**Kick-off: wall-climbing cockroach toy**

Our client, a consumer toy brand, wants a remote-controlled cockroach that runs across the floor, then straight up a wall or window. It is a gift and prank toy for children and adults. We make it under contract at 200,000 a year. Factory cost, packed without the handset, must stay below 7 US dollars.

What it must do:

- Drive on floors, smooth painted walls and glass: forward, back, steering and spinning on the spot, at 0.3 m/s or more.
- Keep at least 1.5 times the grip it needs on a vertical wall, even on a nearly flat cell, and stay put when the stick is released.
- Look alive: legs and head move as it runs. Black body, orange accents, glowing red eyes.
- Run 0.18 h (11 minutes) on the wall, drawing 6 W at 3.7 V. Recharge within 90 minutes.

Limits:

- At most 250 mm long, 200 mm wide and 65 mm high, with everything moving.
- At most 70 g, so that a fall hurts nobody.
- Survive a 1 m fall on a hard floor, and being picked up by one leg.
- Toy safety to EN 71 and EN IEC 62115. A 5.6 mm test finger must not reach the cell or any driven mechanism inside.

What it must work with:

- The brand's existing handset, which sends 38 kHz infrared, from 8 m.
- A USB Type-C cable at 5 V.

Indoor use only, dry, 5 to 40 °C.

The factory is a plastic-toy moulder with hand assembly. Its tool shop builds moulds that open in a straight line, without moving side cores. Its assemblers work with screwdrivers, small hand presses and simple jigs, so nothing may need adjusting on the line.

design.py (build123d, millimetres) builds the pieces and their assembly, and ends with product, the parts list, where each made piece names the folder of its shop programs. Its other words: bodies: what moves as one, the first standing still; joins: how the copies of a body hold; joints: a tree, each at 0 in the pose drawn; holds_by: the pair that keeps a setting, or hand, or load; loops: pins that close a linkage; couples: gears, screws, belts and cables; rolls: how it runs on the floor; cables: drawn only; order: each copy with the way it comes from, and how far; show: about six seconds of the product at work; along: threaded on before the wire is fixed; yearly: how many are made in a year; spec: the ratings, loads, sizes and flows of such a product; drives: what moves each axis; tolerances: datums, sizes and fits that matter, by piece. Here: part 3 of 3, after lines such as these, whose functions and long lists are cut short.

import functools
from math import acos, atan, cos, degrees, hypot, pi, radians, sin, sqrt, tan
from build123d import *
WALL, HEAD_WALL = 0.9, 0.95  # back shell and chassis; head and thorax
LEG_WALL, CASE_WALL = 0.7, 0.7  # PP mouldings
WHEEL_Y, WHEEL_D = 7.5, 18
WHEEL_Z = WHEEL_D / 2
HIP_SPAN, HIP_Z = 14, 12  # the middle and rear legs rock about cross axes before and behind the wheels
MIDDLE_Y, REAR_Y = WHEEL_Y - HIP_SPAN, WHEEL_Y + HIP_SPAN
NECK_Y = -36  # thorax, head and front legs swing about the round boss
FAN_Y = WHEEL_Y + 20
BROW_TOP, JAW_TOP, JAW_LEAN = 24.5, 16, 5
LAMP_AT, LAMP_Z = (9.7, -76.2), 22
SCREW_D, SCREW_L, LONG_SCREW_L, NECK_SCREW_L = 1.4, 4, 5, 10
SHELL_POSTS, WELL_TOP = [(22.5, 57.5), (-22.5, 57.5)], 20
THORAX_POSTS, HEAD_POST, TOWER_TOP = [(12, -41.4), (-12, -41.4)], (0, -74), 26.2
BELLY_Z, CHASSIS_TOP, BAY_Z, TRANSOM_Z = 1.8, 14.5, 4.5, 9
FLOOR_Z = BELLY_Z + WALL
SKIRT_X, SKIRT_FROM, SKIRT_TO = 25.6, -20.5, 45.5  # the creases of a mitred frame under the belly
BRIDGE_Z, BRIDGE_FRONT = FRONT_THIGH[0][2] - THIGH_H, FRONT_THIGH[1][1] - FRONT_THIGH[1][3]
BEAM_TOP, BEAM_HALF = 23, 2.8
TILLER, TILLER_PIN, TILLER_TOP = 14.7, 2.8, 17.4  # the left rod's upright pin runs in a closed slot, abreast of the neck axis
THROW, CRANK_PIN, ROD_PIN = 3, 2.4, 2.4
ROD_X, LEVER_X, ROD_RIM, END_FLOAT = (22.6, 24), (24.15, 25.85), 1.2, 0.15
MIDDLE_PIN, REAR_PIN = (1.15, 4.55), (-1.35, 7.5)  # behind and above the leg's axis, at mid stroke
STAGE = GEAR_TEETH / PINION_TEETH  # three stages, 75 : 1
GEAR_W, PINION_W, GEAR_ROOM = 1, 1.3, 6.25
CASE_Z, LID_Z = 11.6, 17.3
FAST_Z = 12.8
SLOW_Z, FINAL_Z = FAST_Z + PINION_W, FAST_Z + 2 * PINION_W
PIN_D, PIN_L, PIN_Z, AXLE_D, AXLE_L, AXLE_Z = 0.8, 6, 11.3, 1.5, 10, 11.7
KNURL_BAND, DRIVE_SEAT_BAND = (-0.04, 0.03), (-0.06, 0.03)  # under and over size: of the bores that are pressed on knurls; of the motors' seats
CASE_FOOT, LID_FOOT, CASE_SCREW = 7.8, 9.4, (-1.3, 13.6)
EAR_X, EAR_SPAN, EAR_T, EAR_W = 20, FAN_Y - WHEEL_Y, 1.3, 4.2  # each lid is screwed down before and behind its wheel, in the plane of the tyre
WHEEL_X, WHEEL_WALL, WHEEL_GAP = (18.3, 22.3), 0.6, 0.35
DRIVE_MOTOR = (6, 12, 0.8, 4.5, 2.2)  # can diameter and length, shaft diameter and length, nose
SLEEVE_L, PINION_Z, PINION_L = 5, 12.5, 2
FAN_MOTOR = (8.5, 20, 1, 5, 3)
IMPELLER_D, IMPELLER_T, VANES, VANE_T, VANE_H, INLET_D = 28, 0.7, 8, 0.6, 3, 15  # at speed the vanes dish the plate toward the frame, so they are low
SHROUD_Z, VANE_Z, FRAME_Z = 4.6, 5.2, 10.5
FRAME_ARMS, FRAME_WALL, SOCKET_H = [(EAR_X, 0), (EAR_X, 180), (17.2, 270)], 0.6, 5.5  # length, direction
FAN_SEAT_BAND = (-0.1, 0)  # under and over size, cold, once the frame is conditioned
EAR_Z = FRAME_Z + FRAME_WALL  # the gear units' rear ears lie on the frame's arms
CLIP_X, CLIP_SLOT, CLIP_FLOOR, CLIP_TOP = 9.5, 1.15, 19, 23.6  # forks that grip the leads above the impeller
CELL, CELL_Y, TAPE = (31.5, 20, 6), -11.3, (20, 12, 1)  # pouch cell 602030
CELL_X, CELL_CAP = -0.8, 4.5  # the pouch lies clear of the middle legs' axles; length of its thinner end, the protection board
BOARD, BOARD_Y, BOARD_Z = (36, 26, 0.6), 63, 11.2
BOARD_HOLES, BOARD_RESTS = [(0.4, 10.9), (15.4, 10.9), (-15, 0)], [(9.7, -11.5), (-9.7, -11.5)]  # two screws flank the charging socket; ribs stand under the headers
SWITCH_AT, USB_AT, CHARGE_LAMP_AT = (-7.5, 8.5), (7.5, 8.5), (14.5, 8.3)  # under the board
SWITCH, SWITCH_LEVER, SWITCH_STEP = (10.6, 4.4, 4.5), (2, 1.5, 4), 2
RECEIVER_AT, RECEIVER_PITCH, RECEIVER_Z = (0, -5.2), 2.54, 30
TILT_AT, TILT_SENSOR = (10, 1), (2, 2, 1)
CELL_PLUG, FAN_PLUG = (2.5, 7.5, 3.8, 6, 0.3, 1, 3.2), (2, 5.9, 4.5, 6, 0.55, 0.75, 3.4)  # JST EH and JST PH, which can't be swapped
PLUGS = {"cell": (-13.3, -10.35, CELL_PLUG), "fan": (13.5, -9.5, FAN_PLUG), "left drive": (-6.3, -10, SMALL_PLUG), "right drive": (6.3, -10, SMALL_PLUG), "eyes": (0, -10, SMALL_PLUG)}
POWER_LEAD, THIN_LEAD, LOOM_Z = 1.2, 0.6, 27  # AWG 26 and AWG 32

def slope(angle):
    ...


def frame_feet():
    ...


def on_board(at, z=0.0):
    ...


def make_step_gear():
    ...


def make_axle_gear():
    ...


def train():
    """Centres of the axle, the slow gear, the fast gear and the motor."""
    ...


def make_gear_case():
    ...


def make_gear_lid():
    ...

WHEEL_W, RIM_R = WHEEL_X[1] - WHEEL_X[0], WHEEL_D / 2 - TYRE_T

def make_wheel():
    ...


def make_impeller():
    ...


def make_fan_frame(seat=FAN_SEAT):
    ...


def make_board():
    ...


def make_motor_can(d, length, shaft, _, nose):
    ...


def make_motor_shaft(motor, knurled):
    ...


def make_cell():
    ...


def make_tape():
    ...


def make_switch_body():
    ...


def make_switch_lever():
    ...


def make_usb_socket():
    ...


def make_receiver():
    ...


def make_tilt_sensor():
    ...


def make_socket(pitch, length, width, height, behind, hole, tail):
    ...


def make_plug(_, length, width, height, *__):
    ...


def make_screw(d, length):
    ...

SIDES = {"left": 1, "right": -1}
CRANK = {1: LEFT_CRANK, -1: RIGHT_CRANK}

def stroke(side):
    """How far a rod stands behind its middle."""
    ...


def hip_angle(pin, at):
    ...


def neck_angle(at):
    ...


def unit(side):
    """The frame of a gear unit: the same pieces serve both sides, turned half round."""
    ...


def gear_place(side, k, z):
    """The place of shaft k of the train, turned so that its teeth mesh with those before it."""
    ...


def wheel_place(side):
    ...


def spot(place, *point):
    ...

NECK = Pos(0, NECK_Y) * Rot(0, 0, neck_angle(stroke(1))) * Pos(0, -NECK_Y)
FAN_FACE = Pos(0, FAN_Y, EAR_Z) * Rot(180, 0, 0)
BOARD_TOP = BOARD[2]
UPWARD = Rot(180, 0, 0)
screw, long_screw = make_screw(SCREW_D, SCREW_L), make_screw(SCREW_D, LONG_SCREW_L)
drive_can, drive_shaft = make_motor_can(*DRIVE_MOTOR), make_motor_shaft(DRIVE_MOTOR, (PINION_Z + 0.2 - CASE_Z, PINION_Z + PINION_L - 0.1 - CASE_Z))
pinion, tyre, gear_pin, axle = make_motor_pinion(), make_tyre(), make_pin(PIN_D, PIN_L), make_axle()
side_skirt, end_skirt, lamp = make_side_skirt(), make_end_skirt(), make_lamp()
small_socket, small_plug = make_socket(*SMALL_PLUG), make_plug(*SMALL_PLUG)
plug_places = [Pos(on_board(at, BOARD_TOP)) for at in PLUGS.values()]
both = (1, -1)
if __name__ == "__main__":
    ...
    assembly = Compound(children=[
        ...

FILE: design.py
        *[unit(s) * make_gear_case() for s in both],  # Gear case
        *[unit(s) * make_gear_lid() for s in both],  # Gear lid
        *[unit(s) * Pos(*train()[3], CASE_Z) * drive_can for s in both],  # Drive motor
        *[unit(s) * Pos(*train()[3], CASE_Z) * drive_shaft for s in both],  # Drive motor shaft
        *[gear_place(s, 3, PINION_Z) * pinion for s in both],  # Motor pinion
        *[gear_place(s, k, z) * make_step_gear() for s in both for k, z in ((1, SLOW_Z), (2, FAST_Z))],  # Step gear
        *[unit(s) * Pos(*train()[k], PIN_Z) * gear_pin for s in both for k in (1, 2)],  # Gear pin
        *[gear_place(s, 0, FINAL_Z) * make_axle_gear() for s in both],  # Axle gear
        *[unit(s) * Pos(0, 0, AXLE_Z) * axle for s in both],  # Axle
        *[wheel_place(s) * make_wheel() for s in both],  # Wheel
        *[wheel_place(s) * tyre for s in both],  # Tyre
        Pos(0, FAN_Y, FRAME_Z) * make_fan_frame(),  # Fan frame-1
        FAN_FACE * make_motor_can(*FAN_MOTOR),  # Fan motor-1
        FAN_FACE * make_motor_shaft(FAN_MOTOR, (2, FAN_MOTOR[3] - 0.4)),  # Fan motor shaft-1
        Pos(0, FAN_Y, VANE_Z) * make_impeller(),  # Impeller-1
        Pos(0, CELL_Y + 2, FLOOR_Z) * make_tape(),  # Cell tape-1
        Pos(CELL_X, CELL_Y, FLOOR_Z + TAPE[2]) * make_cell(),  # Cell-1
        Pos(0, BOARD_Y, BOARD_Z) * make_board(),  # Board-1
        Pos(on_board(SWITCH_AT)) * UPWARD * make_switch_body(),  # Mode switch-1
        Pos(on_board(SWITCH_AT)) * UPWARD * Pos(SWITCH_STEP, 0) * make_switch_lever(),  # Mode switch lever-1
        Pos(on_board(USB_AT)) * UPWARD * make_usb_socket(),  # Charging socket-1
        Pos(on_board(RECEIVER_AT, BOARD_TOP)) * make_receiver(),  # Infrared receiver-1
        Pos(on_board(TILT_AT, BOARD_TOP)) * make_tilt_sensor(),  # Tilt sensor-1
        plug_places[0] * make_socket(*CELL_PLUG),  # Cell socket-1
        plug_places[0] * make_plug(*CELL_PLUG),  # Cell plug-1
        plug_places[1] * make_socket(*FAN_PLUG),  # Fan socket-1
        plug_places[1] * make_plug(*FAN_PLUG),  # Fan plug-1
        *[place * small_socket for place in plug_places[2:]],  # Small socket
        *[place * small_plug for place in plug_places[2:]],  # Small plug
        *[Plane((s * SKIRT_X, (SKIRT_FROM + SKIRT_TO) / 2, BELLY_Z), x_dir=(0, s, 0), z_dir=(0, 0, -1)).location * side_skirt for s in both],  # Side skirt
        *[Plane((0, y, BELLY_Z), x_dir=(s, 0, 0), z_dir=(0, 0, -1)).location * end_skirt for s, y in ((1, SKIRT_FROM), (-1, SKIRT_TO))],  # End skirt
        *[Pos(x, y, EAR_Z) * screw for x, y in frame_feet()[2:]],  # Screw
        *[Pos(on_board(at, BOARD_TOP)) * screw for at in BOARD_HOLES],  # Screw
        *[Pos(x, y, WELL_TOP - WALL) * UPWARD * screw for x, y in SHELL_POSTS],  # Screw
        *[unit(s) * Pos(*CASE_SCREW, LID_Z + CASE_WALL) * screw for s in both],  # Screw
        *[NECK * Pos(x, y, TOWER_TOP - LEG_WALL) * UPWARD * screw for x, y in (*THORAX_POSTS, HEAD_POST)],  # Screw
        *[Pos(s * EAR_X, WHEEL_Y + t * EAR_SPAN, EAR_Z + EAR_T) * long_screw for s in both for t in both],  # Gear unit screw
        Pos(0, NECK_Y, WELL_TOP - WALL) * UPWARD * make_screw(SCREW_D, NECK_SCREW_L),  # Neck screw-1
    ])


def made(folder, material, finish, **more):
    return {"folder": folder, "material": material, "finish": finish, **more}


def bought(name, material, finish, grams, **more):
    return {"bought": name, "material": material, "finish": finish, "grams": grams, **more}


def gauged(at, band):
    """The band of the bore round a point."""
    return {"features": [{"at": [round(v, 3) for v in at], "size": list(band)}]}


BLACK, ORANGE, WHITE = "#18181a plastic", "#ff7d0a plastic", "white plastic"
DRIVE_NAME = "coreless motor 6 x 12, knurled shaft 0.8, 3.7 V, 48000 rpm"
FAN_NAME = "coreless motor 8.5 x 20, knurled shaft 1, 3.7 V, 46000 rpm"
SWITCH_NAME = "slide switch SP3T, 3 positions, 10.6 x 4.4, 2 mm travel, lever 4"
FAN_SCREWS, BOARD_SCREWS, SHELL_SCREWS, LID_SCREWS, THORAX_SCREWS, HEAD_SCREWS = ([f"Screw-{k}" for k in range(a, b)] for a, b in ((1, 2), (2, 5), (5, 7), (7, 9), (9, 11), (11, 12)))
UNIT_SCREWS = [f"Gear unit screw-{k}" for k in range(1, 5)]
ABOVE, BELOW, REARWARD = [0, 0, 1], [0, 0, -1], [0, 1, 0]


def put(copies, way, travel):
    return {"put": [copies] if isinstance(copies, str) else copies, "from": list(way), "travel": travel}


def on_neck(*way):
    return spot(Rot(0, 0, neck_angle(stroke(1))), *way)


def side_of(name):
    """Bodies, joins, joints, loops, couples, drive and steps of one side."""
    s, title = SIDES[name], name.title()
    n = 1 if s > 0 else 2
    slow, fast, slow_pin, fast_pin = (f"{piece}-{2 * n - k}" for piece in ("Step gear", "Gear pin") for k in (1, 0))
    case, lid, can, shaft, pinion, gear, axle, wheel, tyre = (f"{piece}-{n}" for piece in ("Gear case", "Gear lid", "Drive motor", "Drive motor shaft", "Motor pinion", "Axle gear", "Axle", "Wheel", "Tyre"))
    legs = [(f"{name} {leg} leg", f"{title} {leg} leg-1", y, pin) for leg, y, pin in (("middle", MIDDLE_Y, MIDDLE_PIN), ("rear", REAR_Y, REAR_PIN))]
    shafts = [f"{name} {part}" for part in ("wheel", "slow gear", "fast gear", "rotor")]
    out, inward, across, rod_name = [s, 0, 0], [-s, 0, 0], [1, 0, 0], f"{name} rod"
    return {
        "bodies": {**dict(zip(shafts, ([axle, gear, wheel, tyre], [slow], [fast], [shaft, pinion]))), rod_name: [f"{title} rod-1"], **{body: [copy] for body, copy, _, _ in legs}},
        "joins": [[a, b, "press"] for a, b in ((can, case), (pinion, shaft), (slow_pin, case), (fast_pin, case), (gear, axle), (wheel, axle))]
                 + [[tyre, wheel, "snap"], *[[copy, lid, "snap"] for _, copy, _, _ in legs]],  # the legs turn in their snaps
        "joints": [
            *[{"name": body, "type": "hinge", "on": "frame", "moves": body, "at": spot(unit(s), *at, z), "axis": across} for body, at, z in zip(shafts, train(), (LID_Z, SLOW_Z + 1, FAST_Z + 1, CASE_Z))],
            {"name": rod_name, "type": "slide", "on": "frame", "moves": rod_name, "at": [s * sum(ROD_X) / 2, WHEEL_Y, HIP_Z], "axis": [0, 1, 0], "range": [-THROW - stroke(s), THROW - stroke(s)]},
            *[{"name": body, "type": "hinge", "on": "frame", "moves": body, "at": [s * WHEEL_X[1], y, HIP_Z], "axis": across,
               "range": [hip_angle(pin, end) - hip_angle(pin, stroke(s)) for end in (THROW, -THROW)]} for body, _, y, pin in legs]],
        "loops": [
            {"between": [rod_name, shafts[0]], "type": "slot", "at": [s * sum(ROD_X) / 2, WHEEL_Y + stroke(s), WHEEL_Z + THROW * sin(radians(CRANK[s]))], "axis": across, "along": [0, 0, 1]},
            *[{"between": [body, rod_name], "type": "slot", "at": [s * sum(LEVER_X) / 2, y + pin[0] + stroke(s), HIP_Z + pin[1]], "axis": across,
               "along": list(Vector(0, pin[0] + stroke(s), pin[1]).normalized())} for body, _, y, pin in legs]],
        "couples": [{"follows": follows, "drive": drive, "ratio": -STAGE, "between": pair} for drive, follows, pair in zip(shafts, shafts[1:], ([slow, gear], [fast, slow], [pinion, fast]))],
        # 0.15 mN m at 32000 rpm and 0.45 at stall, through 75 : 1 at 70 %; climbing asks about 5.5 mN m at each wheel.
        "drives": [{"joint": shafts[0], "by": [can, shaft], "rated": 0.008, "peak": 0.023, "speed": 2550, "brake": False}],
        "order": [
            {"group": f"{name} motor", "steps": [{"put": [can, shaft]}, put(pinion, out, 8)]},
            {"group": f"{name} axle", "steps": [{"put": [axle]}, put(gear, inward, 12)]},
            {"group": f"{name} wheel", "steps": [{"put": [wheel]}, put(tyre, inward, 8)]},
            {"group": f"{name} unit", "steps": [
                {"put": [case]}, put(f"@{name} motor", inward, 16), put([slow_pin, fast_pin], out, 10), put(fast, out, 10), put(slow, out, 10), put(f"@{name} axle", out, 12),
                put(lid, out, 10), put(LID_SCREWS[n - 1], out, 10), put(f"@{name} wheel", out, 10), put(f"{title} rod-1", out, 25), put([copy for _, copy, _, _ in legs], out, 15)]},
            put(f"@{name} unit", ABOVE, 40)],
    }


def lead(d, pole, *points):
    """One wire, red for pole -1 and black for pole 1. A point is (place, direction), on the frame unless a body comes first."""
    through = [point if isinstance(point[0], str) else ("frame", *point) for point in points]
    return {"d": d, "finish": "red plastic" if pole < 0 else "black plastic", "through": [[body, [round(v, 2) for v in at], list(way)] for body, at, way in through]}


def into_plug(name, pole, rise):
    """The last bend of a wire, from running rearward down into its plug."""
    x, y, (pitch, _, _, height, *_) = PLUGS[name]
    x, y, z = on_board((x + pole * pitch / 2, y), BOARD_TOP + height + 1)
    return ((x, y - rise, z + rise), REARWARD), ((x, y, z), BELOW)

def wiring(pole):
    """One of the two wires of each pair. They run above the gear units and through the forks of the fan frame, clear of impeller and rods."""
    cell_top, fan_top = FLOOR_Z + TAPE[2] + CELL[2] / 2 + 1.8, EAR_Z + FAN_MOTOR[1]
    tab_x, tab_y = CELL_X + (CELL_CAP - CELL[0]) / 2 + pole, CELL_Y - 6
    abreast = THIN_LEAD / 2 * pole
    clip = lambda side, across, up: ((side * CLIP_X + across, FAN_Y, CLIP_FLOOR + up), REARWARD)
    lane = -9.4 + POWER_LEAD / 2 * pole
    wires = [
        lead(POWER_LEAD, pole, ((tab_x, tab_y, cell_top), ABOVE), ((tab_x + 1.5, tab_y, 19), ABOVE), ((lane, -8, LOOM_Z), REARWARD), ((lane, 10, LOOM_Z), REARWARD),
             clip(-1, 0, THIN_LEAD + POWER_LEAD * (1 + pole / 2)), *into_plug("cell", pole, 5)),
        lead(POWER_LEAD, pole, ((2 * pole, FAN_Y, fan_top), ABOVE), ((1.3 * pole + 0.5, FAN_Y + 4.6, fan_top + 4.2), REARWARD), ((6 + pole, FAN_Y + 14, fan_top - 1), (0.6, 0.5, -0.6)), *into_plug("fan", pole, 4.5))]
    for name, s in SIDES.items():  # each drive's leads leave at the middle and go back along the other side
        x, y, z = spot(unit(s), *train()[3], CASE_Z - DRIVE_MOTOR[1])
        over = [((6 + abreast, y + 9, LOOM_Z - 1.5), REARWARD), ((7 + abreast, y + 19, LOOM_Z - 1.5), REARWARD)] if s < 0 else [((-7 + abreast, y + 7, z - 0.5), (-0.3, 1, -0.2))]
        wires.append(lead(THIN_LEAD, pole, ((x, y + s * pole * 1.2, z), (-s, 0, 0)), *over, clip(-s, abreast, THIN_LEAD / 2), *into_plug(f"{name} drive", pole, 4)))
    # The lamps lie in parallel. Their leads pass close by the neck's axis, where its swing doesn't stretch them.
    neck = lambda at, way: ("neck", spot(NECK, *at), on_neck(*way))
    pin, tip = (LAMP_AT[0] - pole * 1.25, LAMP_AT[1]), LAMP_Z - 5
    low = BRIDGE_Z - 1.4 + 0.6 * pole
    wires.append(lead(THIN_LEAD, pole, neck((*pin, tip), BELOW), neck((pin[0] - 5, pin[1], low), (-1, 0, 0)), neck((5 - pin[0], pin[1], low), (-1, 0, 0)), neck((-pin[0], pin[1], tip), ABOVE)))
    wires.append(lead(THIN_LEAD, pole, neck((*pin, tip + 1), REARWARD), neck((6.5 - abreast, -65, 20), REARWARD), neck((5 - abreast, NECK_Y - 4, 23), REARWARD),
                      ((4.5 - abreast, NECK_Y + 12, 21.5), REARWARD), ((3.6 - abreast, -6, LOOM_Z + 0.5), REARWARD), ((6.5 - abreast, 18, LOOM_Z), REARWARD),
                      clip(1, -abreast, 1.5 * THIN_LEAD), *into_plug("eyes", -pole, 4.5)))  # red to pin 2, the anodes
    return wires


LEFT, RIGHT = side_of("left"), side_of("right")
NECK_BODY = ["Front legs-1", "Thorax-1", "Head-1", "Left eye-1", "Right eye-1", "Mouth-1", "Antenna-1", "Antenna-2", "Eye lamp-1", "Eye lamp-2", *THORAX_SCREWS, *HEAD_SCREWS]
SOCKETS = [(f"{kind} socket-{k}", f"{kind} plug-{k}") for kind, count in (("Cell", 1), ("Fan", 1), ("Small", 3)) for k in range(1, count + 1)]

product = {
    "name": "RC wall-climbing cockroach",
    "yearly": 200000,
    "pieces": {
        "Chassis": made("chassis", "ABS", BLACK),
        "Back shell": made("back_shell", "ABS", BLACK),
        "Back panel": made("back_panel", "ABS", ORANGE),
        "Triangle": made("triangle", "ABS", ORANGE),
        "Thorax": made("thorax", "ABS", BLACK),
        "Head": made("head", "ABS", BLACK),
        "Left eye": made("left_eye", "PS", "#9a1420 plastic"),
        "Right eye": made("right_eye", "PS", "#9a1420 plastic"),
        "Mouth": made("mouth", "ABS", "#e06410 plastic"),
        "Antenna": made("antenna", "TPE", ORANGE),
        "Front legs": made("front_legs", "PP", ORANGE),
        **{f"{side} {leg} leg": made(f"{side.lower()}_{leg}_leg", "PP", ORANGE) for side in ("Left", "Right") for leg in ("middle", "rear")},
        "Left rod": made("left_rod", "acetal (POM)", "black plastic"),
        "Right rod": made("right_rod", "acetal (POM)", "black plastic"),
        "Gear case": made("gear_case", "PP", BLACK),
        "Gear lid": made("gear_lid", "PP", BLACK),
        "Motor pinion": made("motor_pinion", "acetal (POM)", WHITE),
        "Step gear": made("step_gear", "acetal (POM)", WHITE),
        "Axle gear": made("axle_gear", "acetal (POM)", WHITE),
        "Wheel": made("wheel", "PA6", BLACK),
        "Tyre": made("tyre", "silicone", "grey rubber"),
        "Fan frame": made("fan_frame", "PA6", BLACK),
        "Impeller": made("impeller", "PA6", WHITE),
        "Side skirt": made("side_skirt", "fabric", "white fabric"),
        "End skirt": made("end_skirt", "fabric", "white fabric"),
        "Board": made("board", "FR4", "green"),
        "Drive motor": bought(DRIVE_NAME, "steel, nickel plated", "nickel", 1.28),
        "Drive motor shaft": bought(DRIVE_NAME, "stainless steel", "steel", 0.07),
        "Fan motor": bought(FAN_NAME, "steel, nickel plated", "nickel", 4.86),
        "Fan motor shaft": bought(FAN_NAME, "stainless steel", "steel", 0.14),
        "Cell": bought("lithium polymer pouch cell 602030, 3.7 V, 300 mAh, 20C, with protection board (overcharge, deep discharge, overcurrent, thermistor)", "foil pouch, lithium polymer", "silver foil", 7.7),
        "Cell tape": bought("double-sided foam tape 20 x 12 x 1", "foam", "white foam", 0.03),
        "Mode switch": bought(SWITCH_NAME, "zinc steel", "zinc steel", 0.46),
        "Mode switch lever": bought(SWITCH_NAME, "pom", "black plastic", 0.04),
        "Charging socket": bought("USB Type-C receptacle, 6 pins, upright, 6.5 high, 5 V 3 A", "stainless steel", "steel", 0.35),
        "Infrared receiver": bought("infrared receiver 38 kHz, 2.5 to 5.5 V, TSOP38238, leads bent", "epoxy", "black plastic", 0.3),
        "Tilt sensor": bought("three-axis acceleration sensor, 2 x 2 x 1, 1.71 to 3.6 V, LIS2DH12", "epoxy", "black plastic", 0.01),
        "Eye lamp": bought("LED 3 mm, red, 2 V 20 mA", "epoxy", "red plastic", 0.1),
        "Cell socket": bought("JST EH header B2B-EH-A, 2 pins, 3 A", "PA66", WHITE, 0.15),
        "Cell plug": bought("JST EH plug EHR-2, 3 A", "PA66", WHITE, 0.09),
        "Fan socket": bought("JST PH header B2B-PH-K, 2 pins, 2 A", "PA66", WHITE, 0.1),
        "Fan plug": bought("JST PH plug PHR-2, 2 A", "PA66", WHITE, 0.07),
        "Small socket": bought("Molex PicoBlade header 53047-0210, 2 pins, 1 A", "PA66", WHITE, 0.04),
        "Small plug": bought("Molex PicoBlade plug 51021-0200, 1 A", "PA66", WHITE, 0.03),
        "Gear pin": {"bought": f"ISO2338 {PIN_D}x{PIN_L}"},
        "Axle": bought(f"knurled axle {AXLE_D} x {AXLE_L}, two straight knurls", "steel, nickel plated", "nickel", 0.14),
        "Screw": {"bought": f"TAPPING {SCREW_D}x{SCREW_L}"},
        "Gear unit screw": {"bought": f"TAPPING {SCREW_D}x{LONG_SCREW_L}"},
        "Neck screw": {"bought": f"TAPPING {SCREW_D}x{NECK_SCREW_L}"},
    },
    "tolerances": {
        "Fan frame": gauged((0, 0, SOCKET_H / 2), FAN_SEAT_BAND),
        "Gear case": gauged((*train()[3], CASE_Z - CASE_WALL), DRIVE_SEAT_BAND),
        **{piece: gauged((0, 0, z), KNURL_BAND) for piece, z in (("Motor pinion", PINION_L / 2), ("Axle gear", GEAR_W / 2), ("Wheel", WHEEL_W / 2), ("Impeller", VANE_H / 2))},
    },
    "bodies": {"frame": ["Chassis-1"], "neck": NECK_BODY, "fan": ["Fan motor shaft-1", "Impeller-1"], "mode switch": ["Mode switch lever-1"], **LEFT["bodies"], **RIGHT["bodies"]},
    "joins": [
        *LEFT["joins"], *RIGHT["joins"],
        ["Fan motor-1", "Fan frame-1", "press"], ["Impeller-1", "Fan motor shaft-1", "press"],  # in a straight seat, once the frame is conditioned; on a knurl
        ["Back panel-1", "Back shell-1", "glue"], ["Triangle-1", "Back shell-1", "glue"], ["Head-1", "Thorax-1", "glue"],
        *[[copy, "Head-1", "glue"] for copy in ("Left eye-1", "Right eye-1", "Mouth-1", "Eye lamp-1", "Eye lamp-2")],
        *[[f"Antenna-{k}", "Head-1", "snap"] for k in (1, 2)],
        *[[copy, "Chassis-1", "glue"] for copy in ("Cell tape-1", "Side skirt-1", "Side skirt-2", "End skirt-1", "End skirt-2")], ["Cell-1", "Cell tape-1", "glue"],  # self-adhesive
        *[[copy, "Board-1", "solder"] for copy in ("Mode switch-1", "Charging socket-1", "Infrared receiver-1", "Tilt sensor-1", *[socket for socket, _ in SOCKETS])],
        *[[plug, socket, "press"] for socket, plug in SOCKETS],  # held by their contacts and friction locks
    ],
    "joints": [
        *LEFT["joints"], *RIGHT["joints"],
        {"name": "fan", "type": "hinge", "on": "frame", "moves": "fan", "at": [0, FAN_Y, EAR_Z], "axis": ABOVE},
        {"name": "neck", "type": "hinge", "on": "frame", "moves": "neck", "at": [0, NECK_Y, BEAM_TOP], "axis": ABOVE, "range": [neck_angle(end) - neck_angle(stroke(1)) for end in (-THROW, THROW)]},
        {"name": "mode switch", "type": "slide", "on": "frame", "moves": "mode switch", "at": list(on_board(SWITCH_AT, -SWITCH[2])), "axis": [1, 0, 0], "range": [-SWITCH_STEP, SWITCH_STEP],
         "holds_by": ["Mode switch lever-1", "Mode switch-1"]},  # by the switch's own detent
    ],
    "loops": [*LEFT["loops"], *RIGHT["loops"],
              {"between": ["neck", "left rod"], "type": "slot", "at": [TILLER, NECK_Y + stroke(1), BRIDGE_Z + 1.5], "axis": ABOVE, "along": on_neck(1, 0, 0)}],
    "couples": [*LEFT["couples"], *RIGHT["couples"]],
    "drives": [*LEFT["drives"], *RIGHT["drives"], {"joint": "fan", "by": ["Fan motor-1", "Fan motor shaft-1"], "rated": 0.001, "peak": 0.0013, "speed": 198000, "brake": False}],  # the fan's peak is that of the controller's 1.7 A; its speed is the 33000 rpm that 1.4 A would give, of which the controller uses 30500
    # Cell: 3.7 V, 6 A at most, built in, with its own protection; its leads go to the 3 A header BT1 and the 3 A fuse F1.
    # Main rail: 3.7 V, 1.6 A on the wall and 3 A with all three motors stalled, through Q1, which the mode switch turns on for floor and wall; the middle position stops everything.
    # Fan: 1.2 A, to which the controller holds it once it is up to speed, through the resettable fuse F2 (holds 2 A, trips by 3.5 A; at 40 C, 1.8 and 3.1 A), the 2 A header J2, the low-side switch Q2 and the shunt R10. Jammed, it would draw 3.3 A and trip F2.
    # The controller reads R10, ramps the fan up within 1.7 A, and switches it off if it is still at that limit after a second; that program is left out
    # Drives: 0.17 A each on the wall, 0.65 A stalled, from the H-bridges of U2 through the 1 A headers J3 and J4.
    # Eyes: 16 mA from the controller through R4 and the header D6. Receiver, tilt sensor and mode switch sit on the board and go to the controller's inputs.
    # A small regulator feeds controller, receiver and tilt sensor with 3 V.
    # Charging: 5 V, 0.3 A from the USB Type-C socket through U3 to the cell. Handset and charging cable are left out
    "cables": [*wiring(-1), *wiring(1)],
    "rolls": {"along": [0, -1, 0], "wheels": [["left wheel", "Tyre-1"], ["right wheel", "Tyre-2"]], "driven_by": "left wheel"},  # each wheel has its own motor, and it steers and climbs as well
    "order": [
        {"put": ["Chassis-1"]},
        {"group": "fan", "steps": [{"put": ["Fan frame-1"]}, put(["Fan motor-1", "Fan motor shaft-1"], ABOVE, 20), put("Impeller-1", BELOW, 10)]},
        put("@fan", ABOVE, 20), put(FAN_SCREWS, ABOVE, 10),
        put("Cell tape-1", ABOVE, 20), put("Cell-1", ABOVE, 20),  # built in: to change it, the shell, the front and the gear units come off
        *LEFT["order"], *RIGHT["order"], put(UNIT_SCREWS, ABOVE, 25),
        {"group": "board", "steps": [{"put": ["Board-1"]}, put(["Infrared receiver-1", "Tilt sensor-1", *[socket for socket, _ in SOCKETS]], ABOVE, 6), put(["Mode switch-1", "Mode switch lever-1"], BELOW, 6), put("Charging socket-1", BELOW, 6)]},
        put("@board", ABOVE, 20), put(BOARD_SCREWS, ABOVE, 10),
        {"group": "head", "steps": [
            {"put": ["Head-1"]}, put(["Eye lamp-1", "Eye lamp-2"], BELOW, 25), put(["Left eye-1", "Right eye-1"], ABOVE, 15), put("Mouth-1", on_neck(0, -1, slope(JAW_LEAN)), 6), put(["Antenna-1", "Antenna-2"], ABOVE, 8)]},
        {"group": "front", "steps": [
            {"put": ["Front legs-1"]}, put("Thorax-1", ABOVE, 25), put(THORAX_SCREWS, BELOW, 20), put("@head", ABOVE, 30), put(HEAD_SCREWS, BELOW, 25)]},
        put("@front", ABOVE, 30),
        put([plug for _, plug in SOCKETS], ABOVE, 10),
        {"group": "back", "steps": [{"put": ["Back shell-1"]}, put(["Back panel-1", "Triangle-1"], ABOVE, 6)]},
        {"put": ["@back"], "path": [[0, 0, 2], [0, 0, 30]]}, put([*SHELL_SCREWS, "Neck screw-1"], BELOW, 30),
        put(["Side skirt-1", "Side skirt-2"], BELOW, 6), put(["End skirt-1", "End skirt-2"], BELOW, 6),
    ],
    "show": [
        {"move": {"mode switch": SWITCH_STEP}, "light": True, "seconds": 0.5},
        {"move": {"fan": 3600, "left wheel": 1080, "right wheel": 1080}, "seconds": 3.5, "steady": True},
        {"move": {"fan": 7200, "left wheel": 360, "right wheel": 360}, "seconds": 2.3, "steady": True},
    ],
    "spec": {"size": [166, 219, 50], "grams": 55.06, "volts": 3.7, "watts": 6, "run_hours": 0.18},
}
